**Kick-off: robotic lawn mower for private gardens**

Dealers ask us for a mower that keeps a family lawn short unattended, within a buried boundary wire. Owners are not mechanics. Children and pets may be near.

**Volume and cost:** 10,000 a year; factory cost 240 euros without dock.

**Cutting**
- Width at least 200 mm. Height adjustable by the owner, at least from 35 to 50 mm, in steps of 10 mm or finer.
- Cutter speed 3,200 rpm.

**Driving**
- At least 0.35 m/s; slopes up to 45 %. Each driven wheel is rated for 5 N m.
- It must notice a bump at full speed and turn away undamaged.

**Size:** at most 660 long, 490 wide and 330 mm high, to pass garden gates and enter the dock. At most 13 kg.

**Energy:** 25.9 V lithium-ion supply, 75 W average draw, 2 hours per charge.

**Dock (exists):** 30 V, 2 A through two sprung contacts 266 mm apart, under a hood above the mower.

**Safety**
- IEC 60335-2-107. Blades stand still within 2 s of a stop command or of being lifted.
- The stop control is obvious from behind and survives a 200 N push.
- The carrying point holds 330 N, with the mower level or nose down.

**Environment:** outdoors all season in sun, rain and wet clippings; IP44.

**Who makes it:** we are a mid-sized garden machinery firm with moulding, presswork, machining, welding, painting and assembly. Suppliers cover castings, forgings, rubber, extrusions, sintered parts, springs, gears, tube and wire work, thermoforming, circuit boards, motors and standard parts.

## Design

**What the lawn asks**

1. **Loads.** I plan for 11.3 kg, or 111 N. A 45 % slope (24.2°) pulls with 111 × 0.41 = 46 N. With 15 N allowed for rolling in grass, two wheels of 110 mm radius need 61 × 0.11 / 2 = 3.4 N m each. The required 5 N m leaves room for turning uphill.

**Getting round the lawn**

2. **Two driven rear wheels and two front castors.** The mower steers by wheel speed and needs no steering gear. A single middle castor would save parts, but its 66 mm sweep must clear the 125 mm cutter guard, which puts its swivel 191 mm ahead of the cutter instead of 160. With the centre of mass about 100 mm ahead of the axle, the tipping line would also lie about 109 mm away instead of 156. The castors therefore go into the front corners, 244 mm apart.

3. **Geared brushed motors.** At 35 rpm the 220 mm wheels give 0.40 m/s. A gearless hub motor must make all 5 N m itself; behind 120:1 the motor makes 5 / 120 = 0.042 N m plus losses. Brushed motors also serve the cost aim. Both units lie in line across the chassis.

4. **A metal hub in a plastic wheel.** At the motor's 10 N m peak, the key presses with 10,000 / 6 = 1,670 N on 1.6 × 14 mm, or 74 MPa. That would crush ASA, so an aluminium hexagon takes the key and spreads the torque into the wheel. A 6001 bearing in each motor carrier supports the shaft 31.5 mm from the tyre's middle. The whole weight on one wheel bends the 12 mm shaft to 111 × 31.5 / 170 = 21 MPa.

**Cutting without a heavy blade**

5. **Three swinging blades on a disc.** A rigid bar passes a stone's blow to the shaft; blades of about 2.5 g swing back. Their tips run at 115 mm radius, so the cut is 230 mm wide. A 60 W brushless motor drives the disc directly at 3,200 rpm, without belt or gearbox.

6. **Height by a cam round the motor.** Lifting the motor's cup at one edge would be simpler. But 12.5 N at 43 mm, on a guide 7.6 mm long, makes side forces of 71 N, and the cup could jam. Three ramps lift it evenly instead. Seven notches, 5 mm apart, hold 30 to 60 mm. A hand knob under the rear lid turns the cam through 19, 38 and 57 teeth; a height motor would cost more.

**Keeping water out of a box with a moving floor**

7. **One sealed room.** Tub and cover close on a 5 mm sponge cord squeezed to 3.5 mm. The moving cup is sealed by a bellows, since a sliding seal would drag against the cup's small weight and meet wet clippings. The motor sits metal on metal on a finned plate, which carries its heat down into the disc's draught.

**Feeling a bump, a hand and a lift**

8. **The shell is the bumper.** It stands on four rubber posts and yields 8 mm fore and aft, until a rubber buffer meets a ring on the cover. A magnet under it moves over Hall sensors inside the sealed room, so no switch needs an opening. A separate bumper bar would sense only one side.

9. **Lifting is sensed at both ends.** The castors drop 13.5 mm when the nose rises. The rear grip slides up 4 mm before it carries. At 330 N its ledge, 85 mm wide and 4 mm thick, is at worst loaded on its rear edge, 16 mm from the wall: 330 × 16 / 227 = 23 MPa.

10. **One red button stops the mower and frees the lid.** Stop switch, lid, grip and lift sensors drop the drive latches without the controller. The cutter's supply stays on for 4 s, so that its driver can brake.

**Power and leads**

11. A 7S3P pack of 25.9 V and 6.6 Ah holds 171 Wh, or 2.3 hours at 75 W. Two steel rails on the shell, 266 mm apart, meet the dock's contacts. Cutter and charging leads pass the battery on the right, sensor and rain leads on the left. Loops let the cover lift about 150 mm and the cutter rise and fall.

**Making 10,000 a year**

- Shell, tub, cover, panel, grip and button: moulded ASA, for sun. The shell carries post bosses, ribs and the magnet's stalk, which a thermoformed one would need glued on.
- Carriers, castor beam, drum and disc: moulded PA6-GF30, for stiffness. Bearing seats are bored after moulding.
- Cam and knob gear: acetal; idler between them: PA6, so that unlike plastics run together.
- Castor forks: stamped and zinc-plated. Blades: stamped, hardened and ground.
- Motor plate: die-cast, because its fins and boss come out of one tool.
- Drive hubs: hexagon bar; disc hub: turned.
- Bellows: moulded EPDM. Tyres: TPE moulded over the wheels.
- Left and right share carrier, hub, wheel and fork, which saves tools.
- Bought: motors, battery, bearings, seals, posts, magnets, switches, display, connectors and fasteners.

**Assembly**

1. Build both castors on their beam; screw it under the tub.
2. Lay in the bellows, screw down the drum, then lower cam, cup and motor.
3. From below, fit motor plate, guard, hub and bladed disc.
4. Push each motor and carrier in from its side; fit grip, battery and boards.
5. Fit controls, knob and gears to the cover. Lower it with cam and knob at their low ends, or the scale will be wrong; drive sixteen screws.
6. Fit button unit, lid, hubs and wheels, then plug in the shell and screw it to its posts.

For service, blades come off from below, one screw each. Each driven wheel has one visible screw. Four screws and one plug free the shell.

**Check against the brief**

- Size: met, 595 × 441 × 291 mm within 660 × 490 × 330.
- Mass: 11.3 kg of the 13 allowed is an estimate; to be weighed.
- Cutting width, height and speed: met, with 230 mm (at least 200), 30 to 60 mm in 5 mm steps (35 to 50 in 10), and 3,200 rpm.
- Wheel torque: met, 5 N m rated. Driving speed: met at 24 V, 0.40 m/s against 0.35; at an empty pack's 21 V only about 0.35, to be measured under load.
- 45 % slope: enough torque, 3.4 of 5 N m; the tyres' hold on wet grass is to be tested.
- Two hours: the new pack suffices at 75 W, with 171 Wh for 150; to last past 12 % of ageing it must grow. The average draw is to be tested.
- Dock: contact spacing met, 266 mm; docking and charging to be tested.
- Boundary wire: coils on the front board; to be tested.
- Bump: to be tested. Sideways the shell has only about 2 mm at the lid before cheeks on the cover stop it; the Hall sensors must respond within that, or the gap must grow.
- Blades still within 2 s: braking is estimated at 1 s; to be tested. A tail lifted by the shell moves neither grip nor castors; the shell's magnet, close to the front posts, hardly rises either, so a lift sensor at the rear posts must be added to trip the latches.
- IEC 60335-2-107: missed as yet. The guard is open in front so that grass stays upright, so the foot probe there is the critical case. Before release, upright fingers across this opening must keep feet from the blades; their spacing has to be worked out with the probe, and they may bend some of the grass. The model lacks them. All else in the standard is to be tested.
- IP44: to be tested, as is weathering; the lid is PC and needs a UV-stabilised grade.
- Carrying, 330 N: the ledge's 23 MPa is about half of ASA's yield stress, but its sharp root needs a radius and a sum with the notch; nose down, the pins press on it with 330 / (2 × 6 × 4) = 7 MPa, or 14 if one takes all. The whole grip is to be tested.
- Stop control: met for sight, red on the sloping tail. The 200 N push is to be tested. The bracket behind the button is of 2 mm sheet: in the feet of a 1.5 mm one I estimate 215 MPa at 200 N, near the proof stress of 304 steel, and in these 215 × (1.5 / 2)² = 121 MPa.
- Cost: not costed; every part must be priced against the 240 euros. Brushed wheel motors, hand-set height, direct cutter drive and shared left and right parts serve it.

Still open: only weight lowers the cutter. The bellows may take 5 of the 12.5 N at the lowest notch, so packed clippings could hold it up. If trials show this, the cam needs a second track that pulls the cup down.

design.py (build123d, millimetres) builds the pieces and their assembly, and ends with product, the parts list, where each made piece names the folder of its shop programs. Its other words: bodies: what moves as one, the first standing still; joins: how the copies of a body hold; joints: a tree, each at 0 in the pose drawn; after: joints that move first; holds_by: the pair that keeps a setting, or hand, or load; lifted: off the floor for this move; stops: copies that meet at the end of a range; couples: gears, screws, belts and cables; followers: pushed along until they touch; rolls: how it runs on the floor; springs: their two ends; cables: drawn only; order: each copy with the way it comes from, and how far; show: about six seconds of the product at work; along: threaded on before the wire is fixed; in_place: wound, tied or threaded where it sits; yearly: how many are made in a year; spec: the ratings, loads, sizes and flows of such a product; drives: what moves each axis. Part 1 of 4:

FILE: design.py
"""Robotic lawn mower: x forward from the drive axle, y to the left, z up from the lawn."""
import functools
import math
from bisect import bisect

from build123d import *


WALL = 3
GROOVE = 1.2  # squeezes an O-ring of 1.5 by a fifth
SIDES = (-1, 1)  # right, left

# ---- Shell: side views (x, z) and half plans (x, y) of the four bodies that flow together
ROOF = [(-151, 20), (-147, 110), (-140, 160), (-124, 193), (-79, 232), (-25, 260), (32, 272), (104, 278), (200, 272), (300, 245), (380, 212), (440, 181), (480, 110), (490, 20)]
FLANK = [(-215, 0), (-192, 70), (-135, 123), (-70, 148), (20, 155), (150, 153), (300, 153), (420, 146), (520, 80), (550, 0)]
BONNET = [(-250, 0), (-200, 170), (0, 200), (200, 168), (286, 153), (372, 140), (416, 123), (438, 64), (442, 0)]
ARCH = [(-126, 20), (-123, 100), (-117, 140), (-104, 173), (-73, 211), (-31, 232), (10, 237), (51, 231), (90, 209), (119, 175), (137, 122), (145, 57), (148, 20)]
ARCH_SIDE = [(-260, 0), (-240, 135), (-170, 196), (-90, 208), (20, 210), (140, 204), (220, 185), (280, 120), (300, 0)]
SILL = [(60, 20), (75, 80), (120, 112), (180, 121), (250, 110), (300, 80), (320, 20)]
SILL_SIDE = [(-100, 0), (-60, 140), (60, 188), (160, 192), (260, 192), (340, 168), (400, 0)]
BULGE = [(244, 20), (246, 80), (255, 124), (277, 154), (315, 166), (355, 159), (405, 136), (455, 100), (480, 20)]
BULGE_SIDE = [(120, 0), (150, 130), (210, 192), (262, 212), (320, 218), (370, 205), (410, 166), (442, 100), (456, 0)]
ROOF_CROWN, BULGE_CROWN, CROWN_SPAN = 6, 4, 100
SIDE_DRAFT, PLAN_Z = 2.5, 110
SHOULDER_R, CREASE_R, ARCH_R, SILL_R, BULGE_R = 28, 2, 14, 28, 25
ARCH_BLEND, SILL_BLEND, BULGE_BLEND = 16, 7, 12
COWL = (80, 70, 100, 8)  # swell on the roof: middle, half length, half width, rise
SPINE = (215, 150, 62, 2.5)
SHELL_WALL, KEEL_Z = 3.5, 30
ROOF_RIBS, ROOF_RIB_Y, ROOF_RIB_H = (150, 243, 305), 35, 12
# Loft stations: x on the keel line, forward lean of the section, sections up to the next station
STATIONS = [(0, -87, 3), (0, -55, 24), (0, -10, 14), (35, 12, 24), (80, 21, 9), (190, 0, 18), (305, -14, 16), (335, 8, 20), (335, 62, 5), (335, 87, 0)]
SECTION_POINTS = 60
PATCHES = (15, 30, 45)  # the points at which a section passes from patch to patch
SKIRT_Z = 57
HEM = [(-165, 150), (-136, 162), (-108, 172), (-88, 171), (-54, 158), (-16, 143), (17, 125), (45, 105), (58, 87), (66, 70), (72, 61), (84, SKIRT_Z)]
OPENING_Y, FACET_R = 100, 14
OPENING = [(140, 42, 63, 56, 70), (255, 42, 63, 56, 70), (300, 68, 88, 46, 62)]  # z, x of the cowl's middle and sides, y of its facet
FLANGE_HEM = [(-128, 150), (-116, 182), (-98, 205), (-72, 224), (-32, 238), (35, 252), (110, 264)]
RECESS_D, RECESS_Z, RECESS_EDGE = 16, 247, 1
RAIL_X, RAIL_Y, RAIL_D, RAIL_BEND, RAIL_LEG, RAIL_THREAD, RAIL_RISE = (206, 280), 133, 4, 4, 27, 11, 2.3
RAIL_DIP, RAIL_CROWN, RAIL_ARCH = 0.5, 3, 250  # the ends lie lower, and the middle higher, than a straight bar
RAIL_RING, RAIL_WASHER, RAIL_NUT, TERMINAL_T = (6.4, 1.9), 0.8, 3.2, 0.8  # recess of the O-ring, and the stack under it
RAIN_X, RAIN_Y, RAIN_Z, RAIN_WELL = 372, 7, 213, 28
MAGNET_X, MAGNET_Z, MAGNET_D, MAGNET_H, STALK_D = 328, 173, 15, 5, 20
STALK_WEB = [(243, 251), (318, 196), (338, 196), (356, 211)]  # lower edge of the web that braces the stalk
CROSS_WEB = [(-50, 240), (-10, 196), (10, 196), (50, 240)]  # the same across, as (y, z)
BUFFER_D, BUFFER_BORE, BUFFER_H = 32, 20.3, 10
CLIP_AT = (200, 0, 262)
REAR_POST, FRONT_POST = (-22, 111), (378, 50)
POST_D, POST_H, FLOAT = 15, 40, 8
INSERT_D, INSERT_L, INSERT_BOSS = 5.6, 8, 12  # hole for a heat-set insert M4, whose 6.3 knurl melts in and is not drawn

# ---- Lid and tail
LID_APEX, LID_TILT, LID_R, LID_CROSS_R, LID_WALL = (-8, 269), 13, 235, 400, 2.5
LID_REAR, LID_FRONT, LID_Y = -72, 70, 97
VISOR_H, VISOR_CROSS_R, VISOR_Y = 9, 280, (81, 53)
HINGE_X, HINGE_Z, PIN_D, PIN_L, PIN_GROOVE, LID_OPEN = 34, 255, 4, 30, 26.4, 80
EAR_Y, LUG_Y, INNER_LUG_Y, EAR_T, EAR_R, LID_STOP, LID_REST = 73, 77.5, 55.5, 4, 5.5, (51.4, 60), (-47.5, 72)
LID_SPRING_Y, LID_SPRING_R, LID_SPRING_WIRE, LID_SPRING_TURNS, LID_SPRING_PITCH, LID_SPRING_LEG = 59, 3, 1, 8.5, 1.2, 22
LID_MAGNET = (-30, -24, 228)
TAIL_AT, TAIL_TILT = (-114, 0, 213), 50  # middle of the button's face; tail sizes run up the slope (x) and out of it (z)
PANEL_Z, PANEL_R, PANEL_CROSS_R, PANEL_WALL = -7, 230, 480, 2.5
PANEL_LOW, PANEL_HIGH = (-46, -10), (47, 37)  # edges in the middle and at the sides
BEZEL, BEZEL_H, COLLAR_Z = (30, 51), 1.8, -4  # half axes
BUTTON, BUTTON_PLAY, BUTTON_STROKE = (20.5, 43), 0.4, 5
BUTTON_SEAT, BRACKET_Z, BRACKET_T, BRACKET_BEND = -17, -25, 2, 2
BRACKET_Y, BRACKET_LOW, BRACKET_R, FOOT_Y, FOOT_END, FOOT_HOLE = 66, -24, 2, (20, 46), -43, 4.2
PANEL_BOSSES, FOOT_SCREW, LEG_Y, LEG_ANGLE, TONGUE_X = [(8, 58), (-16.5, 44)], (-51, 33), (51, 20), 110, -75.8
TONGUE_ANGLE = LEG_ANGLE + TAIL_TILT - 90
SPRING_Y, SPRING_D, SPRING_WIRE, SPRING_L, SPRING_PIN = 26, 7, 0.7, 21.8, 4.2
CATCH_X, CATCH_Z, CATCH_Y, CATCH_BITE, HOOK_Y = 52, -24, 12, 3, 10
STOP_HOLE, STOP_TIP, STOP_PLUG_Z, STOP_PLUG_L = 12.2, -9.5, -12.5, 30
BOX_X, BOX_Y, BOX_Z, BOX_R, BOX_EDGE = (-121, -73), 59, (95, 145), 17, 1.5
GRIP_PIN, GRIP_PIN_D, GRIP_PIN_L, GRIP_GROOVE, GRIP_RISE = (-81.5, 36), 6, 55, 50, 4  # the box is a grip that rises on two pins
LEDGE_X, GRIP_LUG_Z, GRIP_LUG_W = -88, (99.5, 104), 13
GRIP_SPRING, GRIP_MAGNET, GRIP_SENSOR = (-81, 20, BOX_Z[1] - SPRING_L), (-84.5, 0, 115), (-55, 0, 118)

# ---- Chassis
TUB = [(-72, 48), (-50, 128), (345, 128), (364, 100)]  # half plan at the rim
BAY, BAY_Z = [(228, 145), (296, 92), (400, 92), (400, 145)], 142  # open room under each front corner, for a castor's spindle
TUB_R, TUB_DRAFT, RIM_Z = 14, 1, 152
SEAM_Z = RIM_Z - WALL
WELL_Z, SHELF_Z, FLOOR_Z, WELL_X, SHELF_X = 63, 92, 115, 39, 85  # undersides of the three floors, and their steps
FLOOR_RIBS, FLOOR_RIB_Y, FLOOR_RIB_H = (236, 284), 79, 14
REAR_EAR, REAR_EAR_H = (-74, 75), 9  # its boss stands up into a cap on the cover, behind the shell's tail
EARS = [(-55, 130), (55, 136.5), (150, 136.5), (236, 136.5), (310, 136.5), (372.5, 84), (372.5, 20)]
DOWEL, DOWEL_D, DOWEL_H = (100, 136.5), 5, 14  # they lead the cover on before its gear meets the height cam
BOSS_D, PILOT, CLEAR = 9, 3.4, 4.6  # for 4.2 thread-forming screws
SMALL_BOSS_D, SMALL_PILOT, SMALL_CLEAR = 7.5, 2.8, 3.8  # for 3.5 thread-forming screws
SEAL_D, SEAL_GAP, GATE_X = 5, 3.5, 120
COVER_DRAFT, COVER_Z, NOSE_Z, NOSE_X, DECK_Z = 3, 203, 170, (225, 250), 226
DECK = [(-62, 45), (-48, 88), (42, 88)]
CHEEK_X, CHEEK_Y = (-40, 27), 98
DISPLAY_AT, DISPLAY, DISPLAY_HOLES, KEYPAD_AT, KEYPAD = (8, 58), (33, 36), (28, 31), (-9, 58), (66, 42)
KEY_PITCH, KEYS_X, TAIL_SLOT = (14, 13), -14, (8, 1.5)
KEYPAD_TAIL = (KEYPAD_AT[0] + KEYS_X, KEYPAD_AT[1] - KEY_PITCH[1] / 2)  # between four keys
SWITCH_AT, SWITCH_HOLE, VENT_AT, VENT_HOLE = (-8, -62), 20, (200, 75), 8
GLAND_AT, SOCKET_AT, SEAL_RING = (15, -105), (200, -75), 1  # SEAL_RING: as squeezed, from 1.2
PLUG_Z, PLUG_TURN, PLUG_ARM = COVER_Z + SEAL_RING - 4.5, 26, 29
BATTERY, BATTERY_X, PAD_Y, PAD = (40, 206, 70), 59, 88, (30, 20, 5)
BOARD_T, BOARD_R = 1.6, 3
MAIN_AT, MAIN_BOARD, MAIN_HOLES = (-10, 0, 143), (96, 150), [(-40, -60), (-40, 60), (32, 0)]
PLUGS = {"right motor": (-22, -68), "switch": (-2, -68), "battery": (12, -68), "charge": (27, -68), "cutter": (40, -46), "grip": (-37, 0),
         "left motor": (-22, 68), "sensors": (3, 68), "rain": (22, 68), "panel": (-40, 29)}  # on the main board
BOARD_RESTS = [(-62, 18, 20), (-63, GRIP_PIN[1], 16), (34, 61, 8)]  # x, y and length of the ribs under the main board's plugs; the second backs the grip's lug
SENSOR_AT, SENSOR_BOARD, SENSOR_HOLES, SENSOR_PLUG = (MAGNET_X, 0, 152), (30, 236), [(0, -60), (0, 60)], (-4, 44)
KEY_BOARD_AT, KEY_BOARD, KEY_BOARD_HOLES = (-27, 0, 215), (36, 76), [(0, -20), (0, 14)]  # it hangs face down under the deck
KEY_PLUGS = {"keypad": (KEYPAD_TAIL[0] - KEY_BOARD_AT[0], -31), "display": (-12, -24), "stop": (12, 26), "main board": (-12, 6)}

# ---- Drive wheels
AXLE_Z, TYRE_Y, TYRE_W, TREAD_R, STUDS, STUD_BASE, STUD_TIP = 110, 160, 32, 105, 24, 9, 3.5
RIM_R, RING_R, DISH_R, DISH_Z, BARREL_R = 94, 85, 75, 19, 99
BOSS_R, CAP_R, CAP_Z = 19.5, 8.5, 28.5
SPOKE = [(14, 195, 14), (27, 219, 14), (43, 235, 15), (63, 251, 16), (82, 266, 16), (94, 274, 15)]  # radius, angle, half width
STUD_PHASE = 3.8
HUB_AF, HUB_L, SLEEVE_END, SHAFT_D, KEY, KEYWAY, KEY_PRESS = 20, 24, 10, 12, (4, 4, 18), 1.8, 0.02
SEAT_Y, SEAT_D, SPIGOT_D, SPIGOT_L, CARRIER_T, CARRIER_HOLES = 137, 71, 62, 9, 4, 60
GEARBOX, MOTOR, ENCODER, GEARBOX_PCD, GEARBOX_RING = (56, 50), (52, 60), (47, 12), 44, (52, 1.5)  # diameter, length
B6001, B608, LIP_SEAL = (12, 28, 8), (8, 22, 7), (12, 22, 7)  # bore, outside, width
BEARING_Z, LIP_SEAL_Z, BEARING_PRESS = 3.5, 12.5, 0.08
WHEEL_RPM, WHEEL_RATED, WHEEL_PEAK = 35, 5, 10  # the peak is what the bridges' 3.2 A give

# ---- Castors
CASTOR_X, CASTOR_Y, TRAIL, CASTOR_R, CASTOR_W = 328, 122, 26, 40, 24
FORK_T, FORK_Z, FORK_W, FORK_EYE, SPACER_D, SHORT_SPACER = 2.5, 84, 32, 11, 12, 2.5
SPINDLE_L, SPINDLE_HEAD, SPINDLE_THREAD, FORK_HOLE, THRUST_WASHER = 40, (13, 5.5), 11, 6.2, (6.4, 12, 1.6)  # shoulder screw ISO 7379, 8 x 40, M6
CASTOR_MAGNET, CAP_WALL = (12, 5), 1.5
TOWER_Z, TOWER_H, TOWER_D, BEAM_W, BEAM_SCREWS = FORK_Z + FORK_T + THRUST_WASHER[2], 24, 28, 40, [(-9, 70), (9, 24)]
CASTOR_DROP = SPINDLE_L - TOWER_H - SHORT_SPACER

# ---- Cutter and its height unit, set to the middle of its range
CUTTER_X, CUT_Z, LIFT, CUTTER_RPM = 168, 45, 15, 3200
BLADE, BLADE_EYE, BLADE_HOLE, BLADE_BEVEL, PIVOT_R = (35, 18, 0.6), 8, 6.3, 20, 88
DISC_R, DISC_Z, DISC_SEAT_Z, DISC_PCD = 100, 46, 57, 32
DISC_HUB_D, DISC_HUB_T, DISC_HUB_NECK, DISC_HUB_Z, CUTTER_SHAFT, CUTTER_KEY, CUTTER_KEYWAY = 44, 6, 18, (54, 72), 8, (2, 2, 12), 1
GUARD_R, GUARD_Z, GUARD_FLANGE, GUARD_MOUTH = 125, 71, (49, 70), (50, 56)  # the skirt is open ahead of the mouth's x, up to its z
GUARD_SCREWS, SPIGOT = (56, (40, 140, 230, 310)), 8  # radius and angles: the guard fits one way only
PLATE_R, PLATE_TOP, PLATE_BOSS_R, PLATE_FLAT, PLATE_LAND_R = 63, GUARD_Z + WALL, 24, 22, 29
GASKET, BEAD, GASKET_GAP, BELLOWS_R, BELLOWS_WALL, BELLOWS_FOLDS, CUTTER_HOLE_R = 1.5, 3.1, 2.4, (38.5, 48.5), 1.3, 5, 50
BELLOWS_ENDS, BEAD_R = (30, 58), (32.5, 55)  # at the foot, at the top
BEAD_RIB_R, BEAD_RIB_H = 60, 12  # under the tub's floor
CUP_R, CUP_Z, CUP_TOP, CUP_WALL, MOTOR_Z, CUTTER_MOTOR, CUTTER_PCD, CUTTER_PILOT = 35, PLATE_TOP + GASKET_GAP, 180, 2.5, 80, (57, 70), 40, 22
MOTOR_RING = (52, 1.5)
RIDERS, RIDER_Z, RIDER_R, RIDER_T, SPLINE_Z, SPLINE_R, OVERLIFT = 90, 158, 42.7, 3.2, 100, 37.6, 16.5  # RIDERS: angle of the first of three
DRUM_Z, DRUM_TOP, DRUM_FLANGE_R, DRUM_SCREW_R, GUIDE_TOP, DRUM_DOWELS = FLOOR_Z + WALL + GASKET_GAP, 178, 59, 64, 128, (180, 90)
CAM_Z, RAMP_R, CAM_WALL, CAM_DRAFT, TICKS, NOTCH_ANGLE, NOTCH = DRUM_Z + WALL, (39, 43), 2.5, 0.7, 7, 18, (2.7, 1.1)  # NOTCH: degrees and height from a notch to the crest behind it
MODULE, GEAR_TEETH, IDLER_TEETH, CAM_TEETH, GEAR_Z = 2, 19, 38, 57, (179, 185.5)
IDLER_X = CUTTER_X - MODULE * (CAM_TEETH + IDLER_TEETH) / 2
KNOB_X = IDLER_X - MODULE * (IDLER_TEETH + GEAR_TEETH) / 2
CAM_TURN = NOTCH_ANGLE * (TICKS - 1) / 2
KNOB_TURN = CAM_TURN * CAM_TEETH / GEAR_TEETH
SLEEVE_Z, STEM_D, STEM_FLOOR, KNOB_R, KNOB_TOP, KNOB_HEX, INDEX_W = (190, 229), (16, 15.3), 219, 24, 243, 10, 2.4

# ---- Cable gland, socket nut and harness clip, as sold
CABLE_GLAND_D = 12  # entry thread, major diameter
CABLE_GLAND_TL = 8  # length of the entry thread, from the hexagon
CABLE_GLAND_RING = 1  # sealing ring under the hexagon, squeezed
CABLE_GLAND_S = 15  # spanner size of body and dome nut
CABLE_GLAND_H = 21  # height above the panel, tightened
CABLE_GLAND_HEX = 5.0  # top of the body's hexagon above the panel
CABLE_GLAND_NECK = 12.4  # neck inside the dome nut
CABLE_GLAND_SEAL = 9.8  # outside of the seal
CABLE_GLAND_CMAX = 7  # thickest cable
CABLE_GLAND_NS = 18  # spanner size of the locknut
CABLE_GLAND_NT = 5  # thickness of the locknut
CABLE_GLAND_PANEL = 2  # panel between sealing ring and locknut, as drawn
CIRCULAR_CONNECTOR_THREAD = 16  # thread in the panel
CIRCULAR_CONNECTOR_NUT = 19  # nut across flats
CIRCULAR_CONNECTOR_NZ = -5  # where the nut begins
CIRCULAR_CONNECTOR_NUTT = 3  # nut thickness
P_CLIP_NYLON_D = 5  # diameter of the cable or bundle that it holds
P_CLIP_NYLON_W = 10  # width of the band
P_CLIP_NYLON_T = 1.2  # thickness of the band
P_CLIP_NYLON_BEND = 1  # inner radius of the upper leg's bend
P_CLIP_NYLON_HOLE = 4.4  # screw hole
P_CLIP_NYLON_HX = 10.5  # from the cable's axis to the screw
P_CLIP_NYLON_END = 15.5  # from the cable's axis to the legs' end


def tan(degrees):
    return math.tan(math.radians(degrees))


def polar(r, degrees):
    return r * math.cos(math.radians(degrees)), r * math.sin(math.radians(degrees))


def both(*spots):
    """Each (x, y) on the right and on the left."""
    return [(x, s * y) for x, y in spots for s in SIDES]


def side_view(points, y=0):
    """A face through (x, z) corners."""
    return Face(Wire.make_polygon([(x, y, z) for x, z in points]))


def top_view(points, z=0):
    """A face through (x, y) corners."""
    return Face(Wire.make_polygon([(x, y, z) for x, y in points]))


def plan(half, r, z, grow=0):
    """The level outline of a half plan and its mirror image, with round corners."""
    face = top_view([(x, -y) for x, y in half] + half[::-1], z)
    wire = face.fillet_2d(r, face.vertices()).outer_wire()
    return Face(wire.offset_2d(grow) if grow else wire)


class Turned(BasePartObject):
    """An (r, z) profile revolved about z."""

    def __init__(self, points, mode=Mode.ADD):
        super().__init__(Solid.revolve(side_view(points), 360, Axis.Z), mode=mode)


class Peg(Turned):
    """A round boss, pin or hole of diameter d at z0 that narrows by its draft toward z1."""

    def __init__(self, d, z0, z1, draft=0, mode=Mode.ADD):
        super().__init__([(0, z0), (d / 2, z0), (d / 2 - abs(z1 - z0) * tan(draft), z1), (0, z1)], mode)


class Rib(BasePartObject):
    """A block of length and width at z0 that narrows by its draft toward z1."""

    def __init__(self, length, width, z0, z1, draft=0.5, angle=0, mode=Mode.ADD):
        less = abs(z1 - z0) * tan(draft)
        ends = [top_view([(a * (length / 2 - k), b * (width / 2 - k)) for a, b in ((-1, -1), (1, -1), (1, 1), (-1, 1))], z).outer_wire() for k, z in ((0, z0), (less, z1))]
        super().__init__(Solid.make_loft(ends, ruled=True), rotation=(0, 0, angle), mode=mode)


class MagnetTube(Turned):
    """A tube that hangs from top down to end, with the seat of a magnet in its mouth."""

    def __init__(self, top, end):
        r, seat, lean = MAGNET_D / 2, end + MAGNET_H, (top - end) * tan(0.7)
        super().__init__([(r + 0.16, end), (STALK_D / 2, end), (STALK_D / 2 + lean, top), (r - 0.3 - lean, top), (r - 0.3, seat), (r + 0.1, seat)])


def across(face, half):
    """A side view at y = 0, drawn out to both sides."""
    return Solid.extrude(face.moved(Location((0, -half, 0))), (0, 2 * half, 0))


def under(curve, end, low=0, half=300):
    """All that lies under a smooth side view, which runs on level to x = end."""
    (x0, z0), (x1, z1) = curve[0], curve[-1]
    line = Edge.make_spline([Vector(x, 0, z) for x, z in curve])
    rest = Wire.make_polygon([(x1, 0, z1), (end, 0, z1), (end, 0, low), (x0, 0, low), (x0, 0, z0)], close=False)
    return across(Face(Wire([line, *rest.edges()])), half)


def dome(top, r, cross_r, rise, half=130):
    """A block whose top, at height top + rise, is curved by r along x and by cross_r along y."""
    side = r + rise - math.sqrt((r + rise) ** 2 - half ** 2)
    z = top + rise
    arc = Edge.make_three_point_arc((-half, 0, z - side), (0, 0, z), (half, 0, z - side))
    rest = Wire.make_polygon([(half, 0, z - side), (half, 0, top - 150), (-half, 0, top - 150), (-half, 0, z - side)], close=False)
    axis = Axis((0, 0, top - cross_r), (1, 0, 0))
    return Solid.revolve(Face(Wire([arc, *rest.edges()])).rotate(axis, -25), 50, axis)


# ================================================================ shell

def outline(points):
    """Gives how far a place lies outside the smooth view through the points."""
    cu, cv = (points[0][0] + points[-1][0]) / 2, points[0][1]
    if cv == 0:  # a half plan runs on into its mirror image
        points = [(u, -v) for u, v in points[2:0:-1]] + points + [(u, -v) for u, v in points[-2:-4:-1]]
    curve = Edge.make_spline([Vector(u - cu, v - cv) for u, v in points])
    spots = sorted((math.atan2(p.Y, p.X), p.length, abs(p.normalized().cross(t).Z)) for k in range(401) for p, t in [(curve @ (k / 400), curve % (k / 400))])
    turns = [spot[0] for spot in spots]

    def beyond(u, v):
        turn = math.atan2(abs(v - cv), u - cu)
        k = min(max(bisect(turns, turn), 1), 400)
        (a, r0, c0), (b, r1, c1) = spots[k - 1], spots[k]
        f = (turn - a) / (b - a)
        return (math.hypot(u - cu, v - cv) - r0 - f * (r1 - r0)) * (c0 + f * (c1 - c0))
    return beyond


def rounded(top, side, r):
    """A body's top and side, with their edge rounded."""
    return min(-r, max(top, side)) + math.hypot(max(top + r, 0), max(side + r, 0))


def blended(a, b, r):
    """Two bodies, with a fillet where they meet."""
    return min(a, b) - max(r - abs(a - b), 0) ** 2 / r / 4


def swell(x, y, middle, length, width, rise):
    return rise * max(0, 1 - ((x - middle) / length) ** 2) ** 2 * max(0, 1 - (y / width) ** 4) ** 2


@functools.cache
def shell_form():
    """Gives how far a place lies outside hull, sills, arches and front bulges."""
    roof, flank, bonnet, arch, arch_side, sill, sill_side, bulge, bulge_side = map(outline, (ROOF, FLANK, BONNET, ARCH, ARCH_SIDE, SILL, SILL_SIDE, BULGE, BULGE_SIDE))
    slope = tan(SIDE_DRAFT)

    def beyond(x, y, z):
        lean, crown = slope * (z - PLAN_Z), (y / CROWN_SPAN) ** 2 - 1
        top = roof(x, z) + ROOF_CROWN * crown - swell(x, y, *COWL) - swell(x, y, *SPINE)
        form = rounded(top, lean - blended(-flank(x, y), -bonnet(x, y), CREASE_R), SHOULDER_R)
        form = blended(form, rounded(sill(x, z), sill_side(x, y) + lean, SILL_R), SILL_BLEND)
        form = blended(form, rounded(arch(x, z), arch_side(x, y) + lean, ARCH_R), ARCH_BLEND)
        return blended(form, rounded(bulge(x, z + BULGE_CROWN * (crown - 1)), bulge_side(x, y) + lean, BULGE_R), BULGE_BLEND)
    return beyond


def on_shell(start, way, reach=120):
    """How far from start the shell's outside lies along a way."""
    for _ in range(40):
        off = shell_form()(*(a + reach * b for a, b in zip(start, way)))
        reach -= off
        if abs(off) < 0.002:
            break
    return reach


def roof_z(x, y):
    return round(on_shell((x, y, 0), (0, 0, 1), 250), 1)


@functools.cache
def shell_sections():
    """The points of each loft section, from the left skirt over the roof to the right one."""
    rows = [(x0 + (x1 - x0) * k / n, a0 + (a1 - a0) * k / n) for (x0, a0, n), (x1, a1, _) in zip(STATIONS, STATIONS[1:]) for k in range(n)] + [STATIONS[-1][:2]]
    for _ in range(6):
        rows = [rows[0], *(tuple((a + 2 * b + c) / 4 for a, b, c in zip(*three)) for three in zip(rows, rows[1:], rows[2:])), rows[-1]]
    fan = [90 * (0.7 * t + 0.3 * t ** 5) for t in (k / SECTION_POINTS for k in range(SECTION_POINTS + 1))]
    sections = []
    for x, lean in rows:
        half, reach = [], 120
        for turn in fan:
            out, ahead = polar(1, lean)
            way = (ahead, *polar(out, turn))
            reach = on_shell((x, 0, KEEL_Z), way, reach)
            half.append(Vector(x, 0, KEEL_Z) + Vector(way) * reach)
        sections.append(half + [Vector(p.X, -p.Y, p.Z) for p in half[-2::-1]])
    return sections


def patch_edges(points):
    """The smooth spline of a section, as one edge for each of the shell's patches."""
    poles, edges = [points[0] * 2 - points[1], *points, points[-1] * 2 - points[-2]], []
    ends = [0, *PATCHES, *(len(points) - 1 - k for k in PATCHES[::-1]), len(points) - 1]
    for a, b in zip(ends, ends[1:]):
        c = poles[a:b + 3]
        c = [(c[0] + c[1] * 4 + c[2]) / 6, (c[1] * 2 + c[2]) / 3, *c[2:-2], (c[-2] * 2 + c[-3]) / 3, (c[-1] + c[-2] * 4 + c[-3]) / 6]
        edges.append(Edge.make_bspline(c, [0] * 3 + list(range(b - a + 1)) + [b - a] * 3, 3))
    return edges


@functools.cache
def shell_body(depth):
    """The lofted body that lies depth inside the shell's outside."""
    sections, wires = shell_sections(), []
    for i, row in enumerate(sections):
        behind, ahead, n = sections[max(i - 1, 0)], sections[min(i + 1, len(sections) - 1)], len(row)
        points = [p - (ahead[k] - behind[k]).cross(row[max(k - 1, 0)] - row[min(k + 1, n - 1)]).normalized() * depth for k, p in enumerate(row)]
        if i in (0, len(sections) - 1):
            points = [Vector(points[0].X, p.Y, p.Z) for p in points]
        points[0].Z = points[-1].Z = KEEL_Z
        wires.append(Wire([*patch_edges(points), Edge.make_line(points[-1], points[0])]))
    return Solid.make_loft(wires)


def shell_opening(grow=0):
    """The opening for lid and tail panel, with the sloping facets of the cowl."""
    wires = []
    for z, middle, side, y0, y1 in OPENING:
        y, ahead = OPENING_Y + grow + (z - HINGE_Z) * tan(0.6), grow * math.sqrt(2)
        half = [(-200, y), (side + ahead, y), (side + ahead, y1 - grow / 2), (middle + ahead, y0 - grow / 2)]
        face = top_view([(x, -y) for x, y in half] + half[::-1], z)
        wires.append(face.fillet_2d(FACET_R, [v for v in face.vertices() if abs(v.Y) < y - 1]).outer_wire())
    return Solid.make_loft(wires, ruled=True)


def under_flange():
    """All below the flange round the opening: it hangs beside the lid, and ends 2 above it at the cowl."""
    notch = [top_view([(30 + k, k - OPENING_Y), (120, k - OPENING_Y), (120, OPENING_Y - k), (30 + k, OPENING_Y - k)], z).outer_wire() for z, k in ((250, -1.4), (280, 0.7))]  # leans 4 degrees, for the mould's shut-off
    return under(FLANGE_HEM, 130, 100, 130) + (lid_dome(2) & Solid.make_loft(notch, ruled=True))


def rail_ends():
    """Where (x, z) a charging rail's legs stand over the roof, and the z of their ends."""
    (x0, x1), middle = RAIL_X, sum(RAIL_X) / 2
    fall, z = (roof_z(x0, RAIL_Y) - roof_z(x1, RAIL_Y)) / 2, roof_z(middle, RAIL_Y) + RAIL_RISE
    return [(x, z + s * fall, z + s * fall - RAIL_LEG) for x, s in ((x0, 1), (x1, -1))]


@functools.cache
def shell_outside():
    """The shell as a solid body, with all that is sunk in from above but the opening."""
    with BuildPart() as body:
        add(shell_body(0))
        with BuildPart(mode=Mode.SUBTRACT):
            with Locations(*both(REAR_POST)):
                Peg(RECESS_D, RECESS_Z + 25, RECESS_Z, 1)
            with Locations((RAIN_X, 0)):
                Peg(RAIN_WELL, RAIN_Z + 25, RAIN_Z, 1)
        fillet([e for e in body.edges() if e.is_closed and (e @ 0.5).Z > RECESS_Z + 1], RECESS_EDGE)
    return body.part


@functools.cache
def shell_room():
    """The room under the shell, less ribs, flange, bosses and the magnet's stalk with its webs."""
    with BuildPart() as bosses:
        with Locations(*[(x, 0) for x in ROOF_RIBS]):
            Rib(2.4, 320, 290, 220)
        with Locations(*both(((ROOF_RIBS[0] + ROOF_RIBS[-1]) / 2, ROOF_RIB_Y))):
            Rib(ROOF_RIBS[-1] - ROOF_RIBS[0], 2.4, 290, 220)
        add(under([(x, z - ROOF_RIB_H) for x, z in ROOF[7:11]], 400), mode=Mode.SUBTRACT)
        with BuildPart():
            with Locations((300, 0)):
                Rib(130, 2.6, 275, 190)
            add(across(side_view([*STALK_WEB, (STALK_WEB[-1][0], 275), (STALK_WEB[0][0], 275)]), 5), mode=Mode.INTERSECT)
        with BuildPart():
            with Locations(Location((MAGNET_X, 0), 90)):
                Rib(110, 2.6, 275, 190)
                add(across(side_view([*CROSS_WEB, (CROSS_WEB[-1][0], 275), (CROSS_WEB[0][0], 275)]), 5), mode=Mode.INTERSECT)
        with Locations(CLIP_AT[:2]):
            Peg(BOSS_D + 0.6, 285, CLIP_AT[2], 1)
            Peg(PILOT + 0.15, CLIP_AT[2], 284, 0.6, mode=Mode.SUBTRACT)
        add(shell_opening(WALL) - under_flange())
        with Locations(*both(REAR_POST)):
            Peg(RECESS_D + 2 * WALL - 0.5, RECESS_Z + 25, RECESS_Z - WALL, 1)
        with Locations((RAIN_X, 0)):
            Peg(RAIN_WELL + 2 * WALL, RAIN_Z + 25, RAIN_Z - WALL, 1)
        with Locations(*both(FRONT_POST)):
            Peg(INSERT_BOSS + 1.2, 225, RIM_Z + POST_H, 1)
            Peg(INSERT_D, RIM_Z + POST_H, RIM_Z + POST_H + INSERT_L, mode=Mode.SUBTRACT)
            Peg(INSERT_D - 0.2, RIM_Z + POST_H, 224, 0.6, mode=Mode.SUBTRACT)
        with Locations((MAGNET_X, 0)):
            Peg(STALK_D + 1.5, 245, MAGNET_Z, 0.6)
            Peg(MAGNET_D + 0.2, MAGNET_Z, MAGNET_Z + MAGNET_H, mode=Mode.SUBTRACT)
            Peg(MAGNET_D - 0.4, MAGNET_Z, 244, 0.6, mode=Mode.SUBTRACT)
        for x, z, end in rail_ends():
            with Locations(*both((x, RAIL_Y))):
                Peg(11, z, end + RAIL_THREAD, 1)
                Peg(RAIL_RING[0], end + RAIL_THREAD, end + RAIL_THREAD + RAIL_RING[1], mode=Mode.SUBTRACT)
    return shell_body(SHELL_WALL) - bosses.part


def shell_holes():
    with BuildPart() as holes:
        with Locations(*both(REAR_POST)):
            Peg(4.5, RECESS_Z + 1, RECESS_Z - WALL - 1)
        with Locations(*both((RAIN_X, RAIN_Y))):
            Peg(4.3, RAIN_Z + 1, RAIN_Z - WALL - 1)
        for x, z, end in rail_ends():
            with Locations(*both((x, RAIL_Y))):
                Peg(RAIL_D + 1, z + 2, end + RAIL_THREAD + 1)
    return holes.part


def make_shell():
    with BuildPart() as shell:
        add(shell_outside())
        add([under(HEM, 600), shell_opening()], mode=Mode.SUBTRACT)
        add(shell_holes(), mode=Mode.SUBTRACT)
        add(shell_room(), mode=Mode.SUBTRACT)
    return shell.part


def make_bump_buffer():
    return ring(BUFFER_BORE, BUFFER_D, BUFFER_H)


def rail_line():
    """The corners (x, z) of a charging rail's centre line, from the end of its rear leg, and the radius at each."""
    (x0, z0, end0), (x1, z1, end1) = rail_ends()
    corners = [(x0, end0), (x0, z0 - RAIL_DIP), ((x0 + x1) / 2, (z0 + z1) / 2 + RAIL_CROWN), (x1, z1 - RAIL_DIP), (x1, end1)]
    return [(x - x0, z - end0) for x, z in corners], [RAIL_BEND, RAIL_ARCH, RAIL_BEND]


def make_charging_rail():
    corners, radii = rail_line()
    with BuildPart() as rail:
        with BuildLine(Plane.XZ) as path:
            FilletPolyline(*corners, radius=radii)
        with BuildSketch():
            Circle(RAIL_D / 2)
        sweep(path=path.wire())
    return rail.part


# ================================================================ lid, tail panel and stop button

TAIL = Location(TAIL_AT, (0, -TAIL_TILT, 0))


def from_tail(x, z):
    """A place of the tail's frame as (x, z) of the mower."""
    p = (TAIL * Pos(x, 0, z)).position
    return p.X, p.Z


def lid_dome(rise, cross_r=LID_CROSS_R):
    return dome(0, LID_R, cross_r, rise).moved(Location((LID_APEX[0], 0, LID_APEX[1]), (0, -LID_TILT, 0)))


def hook_view():
    """Side view of the lid's hook: its toe lies along the button's stroke, just under the catch."""
    root, tip = from_tail(CATCH_X - 0.3, CATCH_Z + 1), from_tail(CATCH_X - 0.3, CATCH_Z - CATCH_BITE)
    return [(root[0] - 3.7, 255), (root[0] - 3.4, tip[1] - 1.5), (tip[0], tip[1] - 1.5), tip, root, (root[0] + 0.3, 255)]


def make_lid():
    leg_z = HINGE_Z + LID_SPRING_R + LID_SPRING_WIRE / 2
    with BuildPart() as lid:
        extrude(plan([(LID_REAR, LID_Y), (LID_FRONT, LID_Y)], 3, 200), 100, dir=(0, 0, 1))
        add(lid_dome(0), mode=Mode.INTERSECT)
        add(lid_dome(-LID_WALL), mode=Mode.SUBTRACT)
        with BuildPart():  # the visor, a lip for the finger
            loft([top_view([(LID_REAR + a, -y), (LID_REAR + b, -y), (LID_REAR + b, y), (LID_REAR + a, y)], z) for a, b, y, z in ((0.3, 3.4, VISOR_Y[0], 229), (0.7, 2.5, VISOR_Y[1], 262))], ruled=True)
            add(lid_dome(VISOR_H, VISOR_CROSS_R), mode=Mode.INTERSECT)
            add(lid_dome(-1), mode=Mode.SUBTRACT)
        with BuildPart():  # hinge ears, hook, spring seat and the tube of the lid's magnet
            with Locations(LID_MAGNET[:2]):
                MagnetTube(272, LID_MAGNET[2])
            with Locations(*both((HINGE_X, EAR_Y))):
                Rib(2 * EAR_R + 0.4, EAR_T + 0.4, 272, HINGE_Z - EAR_R + 0.5)
            with Locations((HINGE_X - LID_SPRING_LEG + 3, -LID_SPRING_Y - LID_SPRING_TURNS * LID_SPRING_PITCH)):
                Rib(2.2, 9, 272, leg_z)
            with BuildPart():
                add(across(side_view(hook_view()), HOOK_Y + 1))
                Rib(200, 2 * HOOK_Y + 0.6, 256, 220, 1, mode=Mode.INTERSECT)
            add(lid_dome(-1), mode=Mode.INTERSECT)
        with Locations(Plane((HINGE_X, 0, HINGE_Z), z_dir=(0, 1, 0))):
            Peg(PIN_D + 0.25, -LUG_Y, LUG_Y, mode=Mode.SUBTRACT)
    return lid.part


def make_lid_spring():
    """Wound about z, with both legs toward -x."""
    height = LID_SPRING_TURNS * LID_SPRING_PITCH
    with BuildPart() as spring:
        Turned([(LID_SPRING_R + a * LID_SPRING_WIRE / 2, z) for a, z in ((-1, -0.6), (1, -0.6), (1, height + 0.6), (-1, height + 0.6))])
        for y, z in ((-LID_SPRING_R, 0), (LID_SPRING_R, height)):
            with Locations(Plane((0, y * 0.999, z), z_dir=(-1, 0, 0))):
                Peg(LID_SPRING_WIRE * 0.98, 0, LID_SPRING_LEG)
    return spring.part


def panel_dome(rise):
    return dome(PANEL_Z, PANEL_R, PANEL_CROSS_R, rise)


def oval(half_axes, z, grow=0):
    return Face(Wire([Edge.make_ellipse(half_axes[1] + grow, half_axes[0] + grow, Plane((0, 0, z), x_dir=(0, 1, 0), z_dir=(0, 0, 1)))]))


def button_hole():
    return Solid.make_loft([oval(BUTTON, z, BUTTON_PLAY + draft).outer_wire() for z, draft in ((BUTTON_SEAT, 0.3), (0, 0))], ruled=True)


def make_tail_panel():
    with BuildPart() as panel:
        with BuildSketch(Plane.XY.offset(-40)) as edge:
            with BuildLine():
                ThreePointArc((PANEL_LOW[1], -LID_Y), (PANEL_LOW[0], 0), (PANEL_LOW[1], LID_Y))
                Line((PANEL_LOW[1], LID_Y), (PANEL_HIGH[1], LID_Y))
                ThreePointArc((PANEL_HIGH[1], LID_Y), (PANEL_HIGH[0], 0), (PANEL_HIGH[1], -LID_Y))
                Line((PANEL_HIGH[1], -LID_Y), (PANEL_LOW[1], -LID_Y))
            make_face()
            fillet(edge.vertices(), 2)
        extrude(amount=40)
        add(panel_dome(0), mode=Mode.INTERSECT)
        with BuildPart():  # bezel
            loft([oval(BEZEL, PANEL_Z - 4, 1.5), oval(BEZEL, PANEL_Z + 3, -1.5)], ruled=True)
            add(panel_dome(BEZEL_H), mode=Mode.INTERSECT)
        loft([oval(BUTTON, PANEL_Z - 1.5, 6.5), oval(BUTTON, COLLAR_Z, 1.6)], ruled=True)  # bevelled collar round the button
        add(panel_dome(-PANEL_WALL), mode=Mode.SUBTRACT)
        with BuildPart():  # guide of the button and screw bosses
            loft([oval(BUTTON, BUTTON_SEAT, 2.3), oval(BUTTON, PANEL_Z, 2.5)], ruled=True)
            with Locations(*both(*PANEL_BOSSES)):
                Peg(SMALL_BOSS_D + 0.3, PANEL_Z, BRACKET_Z, 1)
            add(panel_dome(-1), mode=Mode.INTERSECT)
        add(button_hole(), mode=Mode.SUBTRACT)
        with Locations(*both(*PANEL_BOSSES)):
            Peg(SMALL_PILOT + 0.15, BRACKET_Z, BRACKET_Z + 12, 0.8, mode=Mode.SUBTRACT)
    return panel.part


def catch_top():
    """Side view of the upper edge of the button's arms."""
    return [(34, BUTTON_SEAT), (CATCH_X, CATCH_Z), (CATCH_X + 5, CATCH_Z)]


def make_stop_button():
    foot = BRACKET_Z + BUTTON_STROKE
    with BuildPart() as button:
        loft([oval(BUTTON, BUTTON_SEAT, 0.2), oval(BUTTON, -2), oval(BUTTON, -0.6, -0.6), oval(BUTTON, 0, -2)], ruled=True)
        extrude(oval(BUTTON, foot, 2.4), BUTTON_SEAT - foot)  # flange: it stops on the panel and on the bracket
        loft([oval(BUTTON, foot, -1.8), oval(BUTTON, BRACKET_Z + SPRING_L, -2.2)], ruled=True, mode=Mode.SUBTRACT)
        with Locations(*both((0, SPRING_Y))):
            Peg(SPRING_PIN + 0.2, -2, BRACKET_Z - 3, 0.5)
        for angle in (0, 90):
            Rib(9, 1.6, -2, STOP_TIP, angle=angle)  # cross that presses the stop switch
        with BuildPart():  # two arms, with the catch between their ends; they give a little as the lid is shut
            with Locations(*both((CATCH_X + 4 - 20, CATCH_Y + 1.5))):
                Rib(40, 3.2, BUTTON_SEAT, CATCH_Z - 4, 0.6)
            with Locations((CATCH_X + 1.9, 0)):
                Rib(3.8, 2 * CATCH_Y + 2, CATCH_Z, CATCH_Z - 4, 0.6)
            add(across(side_view([(BUTTON[0] - 1.5, BUTTON_SEAT), *catch_top(), (CATCH_X + 5, CATCH_Z - 4), (CATCH_X, CATCH_Z - 4), (30, foot - 3), (BUTTON[0] + 3, foot), (BUTTON[0] - 1.5, foot)]), 20), mode=Mode.INTERSECT)
    return button.part


def bracket_knee():
    """Where, up the slope, the bracket's underside meets the deck."""
    return (DECK_Z - from_tail(0, BRACKET_Z - BRACKET_T)[1]) / math.sin(math.radians(TAIL_TILT))


def leg_plane():
    """The inner face of the bracket's leg, from the end of its bend."""
    cos, sin = polar(1, LEG_ANGLE)
    return Plane((BRACKET_LOW - BRACKET_BEND * sin, 0, BRACKET_Z - BRACKET_T - BRACKET_BEND * (1 - cos)), x_dir=(-cos, 0, -sin), z_dir=(-sin, 0, cos))


def leg_lengths():
    """The flats of the leg and of its upright tongue, which stands in a slot on the cover's rim against a blow on the button or a pull on the panel."""
    start, setback = (TAIL * leg_plane().location).position, (BRACKET_BEND + BRACKET_T) * tan(TONGUE_ANGLE / 2)
    down, ahead = polar(1, TONGUE_ANGLE)
    along = (TONGUE_X - start.X) / ahead
    return along - setback, start.Z - along * down - setback - RIM_Z


def leg_plan(end):
    """Half the outline of the leg, drawn out to an end."""
    return [(6, LEG_Y[0]), (leg_lengths()[0] - 6, LEG_Y[1]), (end, LEG_Y[1])]


def make_button_bracket():
    low, knee = BRACKET_Z - BRACKET_T, bracket_knee()
    start, knee_x = knee - BRACKET_BEND * tan(TAIL_TILT / 2), from_tail(knee, low)[0]
    foot = Plane((knee, 0, low), x_dir=(polar(1, TAIL_TILT)[0], 0, -polar(1, TAIL_TILT)[1]), z_dir=(polar(1, TAIL_TILT)[1], 0, polar(1, TAIL_TILT)[0]))
    leg, tongue = leg_lengths()
    heel = Axis(leg_plane().from_local_coords((leg, 0, BRACKET_T + BRACKET_BEND)), -leg_plane().y_dir)
    with BuildPart() as bracket:
        extrude(plan([(BRACKET_LOW - 2 * BRACKET_R, LEG_Y[0]), *bracket_plan(start + 2 * BRACKET_R)], BRACKET_R, low), BRACKET_T, dir=(0, 0, 1))
        split(bisect_by=Plane.YZ.offset(start), keep=Keep.BOTTOM)
        split(bisect_by=Plane.YZ.offset(BRACKET_LOW))
        revolve(Face(Wire.make_polygon([(BRACKET_LOW, s * LEG_Y[0], z) for s, z in ((-1, low), (1, low), (1, BRACKET_Z), (-1, BRACKET_Z))])), Axis((BRACKET_LOW, 0, low - BRACKET_BEND), (0, -1, 0)), LEG_ANGLE)
        with BuildSketch(leg_plane()):
            add(plan([(-2 * BRACKET_R, LEG_Y[0]), *leg_plan(leg + 2 * BRACKET_R)], BRACKET_R, 0))
            Rectangle(leg, 4 * LEG_Y[0], align=(Align.MIN, Align.CENTER), mode=Mode.INTERSECT)
        extrude(amount=BRACKET_T)
        revolve(Face(Wire.make_polygon([leg_plane().from_local_coords((leg, s * LEG_Y[1], z)) for s, z in ((-1, 0), (1, 0), (1, BRACKET_T), (-1, BRACKET_T))])), heel, TONGUE_ANGLE)
        with BuildSketch(Plane(leg_plane().location * Pos(leg, 0, BRACKET_T + BRACKET_BEND) * Rot(0, -TONGUE_ANGLE, 0) * Pos(0, 0, -BRACKET_T - BRACKET_BEND))) as flat:
            Rectangle(tongue, 2 * LEG_Y[1], align=(Align.MIN, Align.CENTER))
            fillet(flat.vertices().group_by(Axis.X)[-1], BRACKET_R)
        extrude(amount=BRACKET_T)
        for y in (-FOOT_Y[1], FOOT_Y[0]):
            width = FOOT_Y[1] - FOOT_Y[0]
            end = Face(Wire.make_polygon([(start, y, low), (start, y + width, low), (start, y + width, BRACKET_Z), (start, y, BRACKET_Z)]))
            revolve(end, Axis((start, 0, low - BRACKET_BEND), (0, 1, 0)), TAIL_TILT)
            with BuildSketch(foot) as flat:
                with Locations((knee - start, y)):
                    Rectangle(FOOT_END - knee_x - knee + start, width, align=Align.MIN)
                fillet(flat.vertices().group_by(Axis.X)[-1], BRACKET_R)
                with Locations((FOOT_SCREW[0] - knee_x, y + width / 2)):
                    Circle(FOOT_HOLE / 2, mode=Mode.SUBTRACT)
            extrude(amount=BRACKET_T)
        for x, y, d in bracket_holes():
            with Locations((x, y)):
                Peg(d, low, BRACKET_Z, mode=Mode.SUBTRACT)
    return bracket.part


def bracket_plan(end):
    """Half the flat outline above the leg, with its foot drawn out to an end."""
    root, boss = round(bracket_knee()) - 8, PANEL_BOSSES[0][0]
    return [(BRACKET_LOW + 8, LEG_Y[0]), (boss - 8, BRACKET_Y), (boss + 10, BRACKET_Y), (root, FOOT_Y[1]), (end, FOOT_Y[1]), (end, FOOT_Y[0]), (root, FOOT_Y[0]), (BUTTON[0] + 2, CATCH_Y + 6)]


def bracket_holes():
    return [(0, 0, STOP_HOLE), *((x, y, SPRING_PIN + 0.5) for x, y in both((0, SPRING_Y))), *((x, y, SMALL_CLEAR) for x, y in both(*PANEL_BOSSES))]


def make_button_spring():
    with BuildPart() as spring:
        Peg(SPRING_D, 0, SPRING_L)
        Peg(SPRING_D - 2 * SPRING_WIRE, 0, SPRING_L, mode=Mode.SUBTRACT)
    return spring.part


def box_body(inset):
    """The rear box as a solid body, inset from its outside; its top steps down under the tub's ledge."""
    x, low = LEDGE_X - 1 - inset, BOX_Z[1] - GRIP_RISE - inset
    with BuildPart() as body:
        extrude(plan([(BOX_X[0], BOX_Y), (BOX_X[1], BOX_Y)], BOX_R, BOX_Z[0], -inset), BOX_Z[1] - BOX_Z[0] - inset, dir=(0, 0, 1), taper=0.7)
        fillet(body.edges().group_by(Axis.Z)[-1], max(2 - inset, 1))
        add(across(side_view([(x, low), (0, low), (0, RIM_Z), (x - 0.3, RIM_Z)]), 100), mode=Mode.SUBTRACT)
    return body.part


def box_notches():
    """Where the tub's lugs reach in through the box's front wall."""
    with BuildPart() as notches:
        with Locations(*both((BOX_X[1] - 1, GRIP_PIN[1]))):
            Rib(10, GRIP_LUG_W + 2, BOX_Z[0], GRIP_LUG_Z[1], 3)
    return notches.part

def make_rear_box():
    """Built as a grip for carrying, open underneath."""
    (x, y, seat), low = GRIP_SPRING, BOX_Z[1] - GRIP_RISE
    with BuildPart() as box:
        add(box_body(0))
        fillet(box.edges().group_by(Axis.Z)[0], BOX_EDGE)
        add(box_body(WALL), mode=Mode.SUBTRACT)
        with BuildPart():
            with Locations(*both(GRIP_PIN)):  # guides, each tied to the rear wall
                Peg(2 * GRIP_PIN_D, BOX_Z[1], GRIP_LUG_Z[1], 0.6)
            with Locations(*both((sum(BOX_X) / 2, GRIP_PIN[1]))):
                Rib(BOX_X[1] - BOX_X[0], 2.4, BOX_Z[1], GRIP_LUG_Z[1] + 2)
            with Locations((x, y)):
                Peg(SPRING_D + 6, BOX_Z[1], seat - 2.4, 0.6)
            with Locations(GRIP_MAGNET[:2]):  # south pole up: it faces the Hall switch while the grip is down, and the north pole when it is lifted
                MagnetTube(BOX_Z[1], GRIP_MAGNET[2])
            add(box_body(1), mode=Mode.INTERSECT)
        add(box_notches(), mode=Mode.SUBTRACT)
        with Locations(*both(GRIP_PIN)):
            Peg(GRIP_PIN_D + 1, GRIP_LUG_Z[1], low, 0.6, mode=Mode.SUBTRACT)
        with Locations((x, y)):  # well of the spring, with a drain
            Peg(SPRING_D + 1, low, seat, 0.6, mode=Mode.SUBTRACT)
            Peg(3, seat, seat - 3, mode=Mode.SUBTRACT)
    return box.part


# ================================================================ chassis

def tub_body(inset):
    """The tub as a solid body, inset from its outside."""
    steps = [(-90, WELL_Z - 1), (WELL_X - inset - 1, WELL_Z - 1), (WELL_X - inset, SHELF_Z + inset), (SHELF_X - inset, SHELF_Z + inset), (SHELF_X - inset + 0.8, FLOOR_Z + inset), (400, FLOOR_Z + inset), (400, RIM_Z), (-90, RIM_Z)]
    with BuildPart() as body:
        extrude(plan(TUB, TUB_R, SEAM_Z, -inset), SEAM_Z - WELL_Z - inset, dir=(0, 0, -1), taper=TUB_DRAFT)
        fillet(body.edges().group_by(Axis.Z)[0], 5 - inset)
        extrude(plan(TUB, TUB_R, SEAM_Z, -inset), RIM_Z - SEAM_Z, dir=(0, 0, 1))
        add(across(side_view(steps), 200), mode=Mode.INTERSECT)
        for s in SIDES:
            bay = top_view([(x, s * y) for x, y in BAY], FLOOR_Z)
            bay = bay.fillet_2d(TUB_R, [v for v in bay.vertices() if v.X == BAY[1][0]]).outer_wire()
            extrude(Face(bay.offset_2d(inset, Kind.INTERSECTION) if inset else bay), BAY_Z + inset - FLOOR_Z, dir=(0, 0, 1), taper=TUB_DRAFT, mode=Mode.SUBTRACT)
    return body.part


def ear_angle(x, y):
    """The way from a screw ear to the tub's wall."""
    near = plan(TUB, TUB_R, 0).outer_wire().closest_points(Vector(x, y, 0))[0]
    return math.degrees(math.atan2(near.Y - y, near.X - x))


def motor_seat(side):
    return Plane((0, side * SEAT_Y, AXLE_Z), x_dir=(-side, 0, 0), z_dir=(0, side, 0))


def spigot_bore():
    """The bore of a motor seat, with the recess for its O-ring, to be revolved."""
    r, depth = SPIGOT_D / 2, SEAT_Y - TUB[1][1] + 5
    return [(0, 0), (r + 2, 0), (r + 2, -2.9), (r + 0.25, -2.9), (r + 0.1, -depth), (0, -depth)]


def board_posts():
    return [(at[0] + x, at[1] + y, floor, at[2]) for at, holes, floor in ((MAIN_AT, MAIN_HOLES, WELL_Z), (SENSOR_AT, SENSOR_HOLES, FLOOR_Z), (GRIP_SENSOR, [(0, 0)], WELL_Z)) for x, y in holes]


def grip_gap(reach=60):
    """The room between the ledge and the lugs that carry the grip's pins; it opens by its draft toward the rear."""
    ends = [(TUB[0][0] + 1.8, -2.8 * tan(0.6)), (BOX_X[1] - reach, reach * tan(0.6))]
    return across(side_view([*((x, GRIP_LUG_Z[1] - k) for x, k in ends), *((x, BOX_Z[1] + k) for x, k in ends[::-1])]), GRIP_PIN[1] + GRIP_LUG_W / 2 + 2)


class Dowel(Turned):
    """A locating pin with a long lead-in."""

    def __init__(self, z0, z1):
        super().__init__([(0, z0), (DOWEL_D / 2, z0), (DOWEL_D / 2 - 0.06, z0 + 6), (DOWEL_D / 4, z1), (0, z1)])


def dowel_hole(slot, z0, z1):
    """The hole for a dowel, drawn out to a slot along x."""
    with BuildPart() as hole:
        with BuildSketch(Plane.XY.offset(z0)):
            SlotOverall(DOWEL_D + 0.3 + slot, DOWEL_D + 0.3) if slot else Circle(DOWEL_D / 2 + 0.15)
        extrude(amount=z1 - z0)
    return hole.part


def make_tub():
    shelf, floor, depth = SHELF_Z + WALL, FLOOR_Z + WALL, TUB[1][1] - SEAT_Y
    with BuildPart() as tub:
        add(tub_body(0))
        for x, y in both(*EARS, DOWEL):
            with Locations(Location((x, y), ear_angle(x, y))):
                Peg(BOSS_D, SEAM_Z, SEAM_Z - 13, 1)
                with Locations((6.5, 0)):
                    Rib(7, 2.4, SEAM_Z, SEAM_Z - 13, 1)
                Peg(PILOT, SEAM_Z - 13, SEAM_Z, mode=Mode.SUBTRACT)
        for x, y in both(REAR_EAR):
            with Locations(Location((x, y), ear_angle(x, y))):
                with Locations((2.5, 0)):
                    Rib(15, 16, SEAM_Z, SEAM_Z - 4, 1)
                Peg(BOSS_D, SEAM_Z, SEAM_Z + REAR_EAR_H, 1)
                Peg(PILOT, SEAM_Z - 4, SEAM_Z + REAR_EAR_H, mode=Mode.SUBTRACT)
        with Locations(*both(DOWEL)):
            Dowel(SEAM_Z - 2, SEAM_Z + DOWEL_H)
        with BuildPart():  # ledge and lugs that carry the grip's pins
            with Locations((LEDGE_X + 9, 0)):
                Rib(18, 2 * GRIP_PIN[1] + GRIP_LUG_W, SEAM_Z, BOX_Z[1] - 1, 1)
                with Locations(*both((0, GRIP_PIN[1]))):
                    Rib(18, GRIP_LUG_W, GRIP_LUG_Z[1] + 1, GRIP_LUG_Z[0], 1)
            add(grip_gap(), mode=Mode.SUBTRACT)
            with Locations(*both(GRIP_PIN)):
                Peg(GRIP_PIN_D + 0.2, SEAM_Z, GRIP_LUG_Z[0], mode=Mode.SUBTRACT)
        with Locations(*[motor_seat(s).location for s in SIDES]):
            Peg(SEAT_D, depth - 2, 0, 1)
            with GridLocations(CARRIER_HOLES, CARRIER_HOLES, 2, 2):
                Peg(BOSS_D, depth - 2, 0, 1)
                Peg(PILOT, 0, depth - 1.5, mode=Mode.SUBTRACT)
            with PolarLocations(SEAT_D / 2 + 1, 4, 45):
                Rib(5, 2.4, depth - 2, -1, 1)
        with BuildPart(mode=Mode.SUBTRACT):  # the room inside, less the ribs of the floors
            add(tub_body(WALL))
            for x, y, length in BOARD_RESTS:
                with Locations(*both((x, y))):
                    Rib(length, 2.8, WELL_Z + 1, MAIN_AT[2], mode=Mode.SUBTRACT)
            with Locations(*both((SHELF_X + 143, FLOOR_RIB_Y))):
                Rib(290, 2.2, floor - 1, floor + FLOOR_RIB_H, mode=Mode.SUBTRACT)
            with Locations(*[(x, 0) for x in FLOOR_RIBS]):
                Rib(2.2, 260, floor - 1, floor + FLOOR_RIB_H - 1, mode=Mode.SUBTRACT)
            with Locations(*both((SHELF_X + 50, FLOOR_RIB_Y + 26))):
                Rib(2.2, 52, floor - 1, floor + FLOOR_RIB_H - 3, mode=Mode.SUBTRACT)
        with Locations(*[motor_seat(s).location for s in SIDES]):
            Turned(spigot_bore(), mode=Mode.SUBTRACT)
        with Locations((BATTERY_X - BATTERY[0] / 2 - 1.6, 0)):  # wall behind the battery; it also carries the main board's edge
            Rib(2.6, MAIN_BOARD[1] + 10, shelf - 1, MAIN_AT[2])
        with Locations(*both((BATTERY_X + BATTERY[0] / 2 + 2.8, 60))):
            Rib(5, 2.2, shelf - 1, floor - 1)
        with Locations(*both((BATTERY_X, BATTERY[1] / 2 + 1.5))):
            Rib(30, 2.2, shelf - 1, shelf + 14)
        for x, y, low, top in board_posts():  # hollow posts, cored from outside
            with Locations((x, y)):
                foot = SMALL_BOSS_D + 2 + 2 * (top - low) * tan(2)
                Turned([(0, low + 1), (foot / 2, low + 1), (SMALL_BOSS_D / 2 + 1.2, top - 12), (SMALL_BOSS_D / 2 + 0.2, top - 10), (SMALL_BOSS_D / 2, top), (0, top)])
                Peg(foot - 5, low, top - 13.5, 2, mode=Mode.SUBTRACT)
                Peg(SMALL_PILOT, top, top - 10.5, mode=Mode.SUBTRACT)
        with Locations((CUTTER_X, 0)):
            Peg(2 * CUTTER_HOLE_R, FLOOR_Z, floor, mode=Mode.SUBTRACT)
            Peg(2 * BEAD_RIB_R + 2.2, FLOOR_Z, FLOOR_Z - BEAD_RIB_H, 0.5)  # a ring rib from boss to boss keeps the floor flat under the bellows' bead
            Peg(2 * BEAD_RIB_R - 2, FLOOR_Z - BEAD_RIB_H, FLOOR_Z, 0.5, mode=Mode.SUBTRACT)
            with PolarLocations(DRUM_SCREW_R, 4, 45):
                Peg(BOSS_D, FLOOR_Z + 1, floor - 13, 1)
                Peg(PILOT, floor, floor - 10.5, mode=Mode.SUBTRACT)
            with Locations(*[polar(DRUM_SCREW_R, a) for a in DRUM_DOWELS]):
                Dowel(floor - 0.5, floor + 9)
        with Locations(*both(*[(CASTOR_X + x, y) for x, y in BEAM_SCREWS])):
            Peg(BOSS_D, floor - 1, FLOOR_Z + 13.5, 1)
            Peg(PILOT, FLOOR_Z, FLOOR_Z + 11, mode=Mode.SUBTRACT)
    return tub.part


def cover_body(inset):
    """The cover above its seal channel as a solid body, inset from its outside."""
    (x0, x1), top = NOSE_X, COVER_Z - inset
    with BuildPart() as body:
        extrude(plan(TUB, TUB_R, SEAM_Z, -3.5 - inset), top - SEAM_Z, dir=(0, 0, 1), taper=COVER_DRAFT)
        fillet(body.edges().group_by(Axis.Z)[-1], 4 - inset)
        add(across(side_view([(x0 - inset / 2, top), (x1 - inset / 2, NOSE_Z - inset), (400, NOSE_Z - inset), (400, DECK_Z), (x0 - inset / 2, DECK_Z)]), 200), mode=Mode.SUBTRACT)
        extrude(plan(DECK, 8, COVER_Z - 6, -inset), DECK_Z - inset - COVER_Z + 6, dir=(0, 0, 1), taper=1)
    return body.part
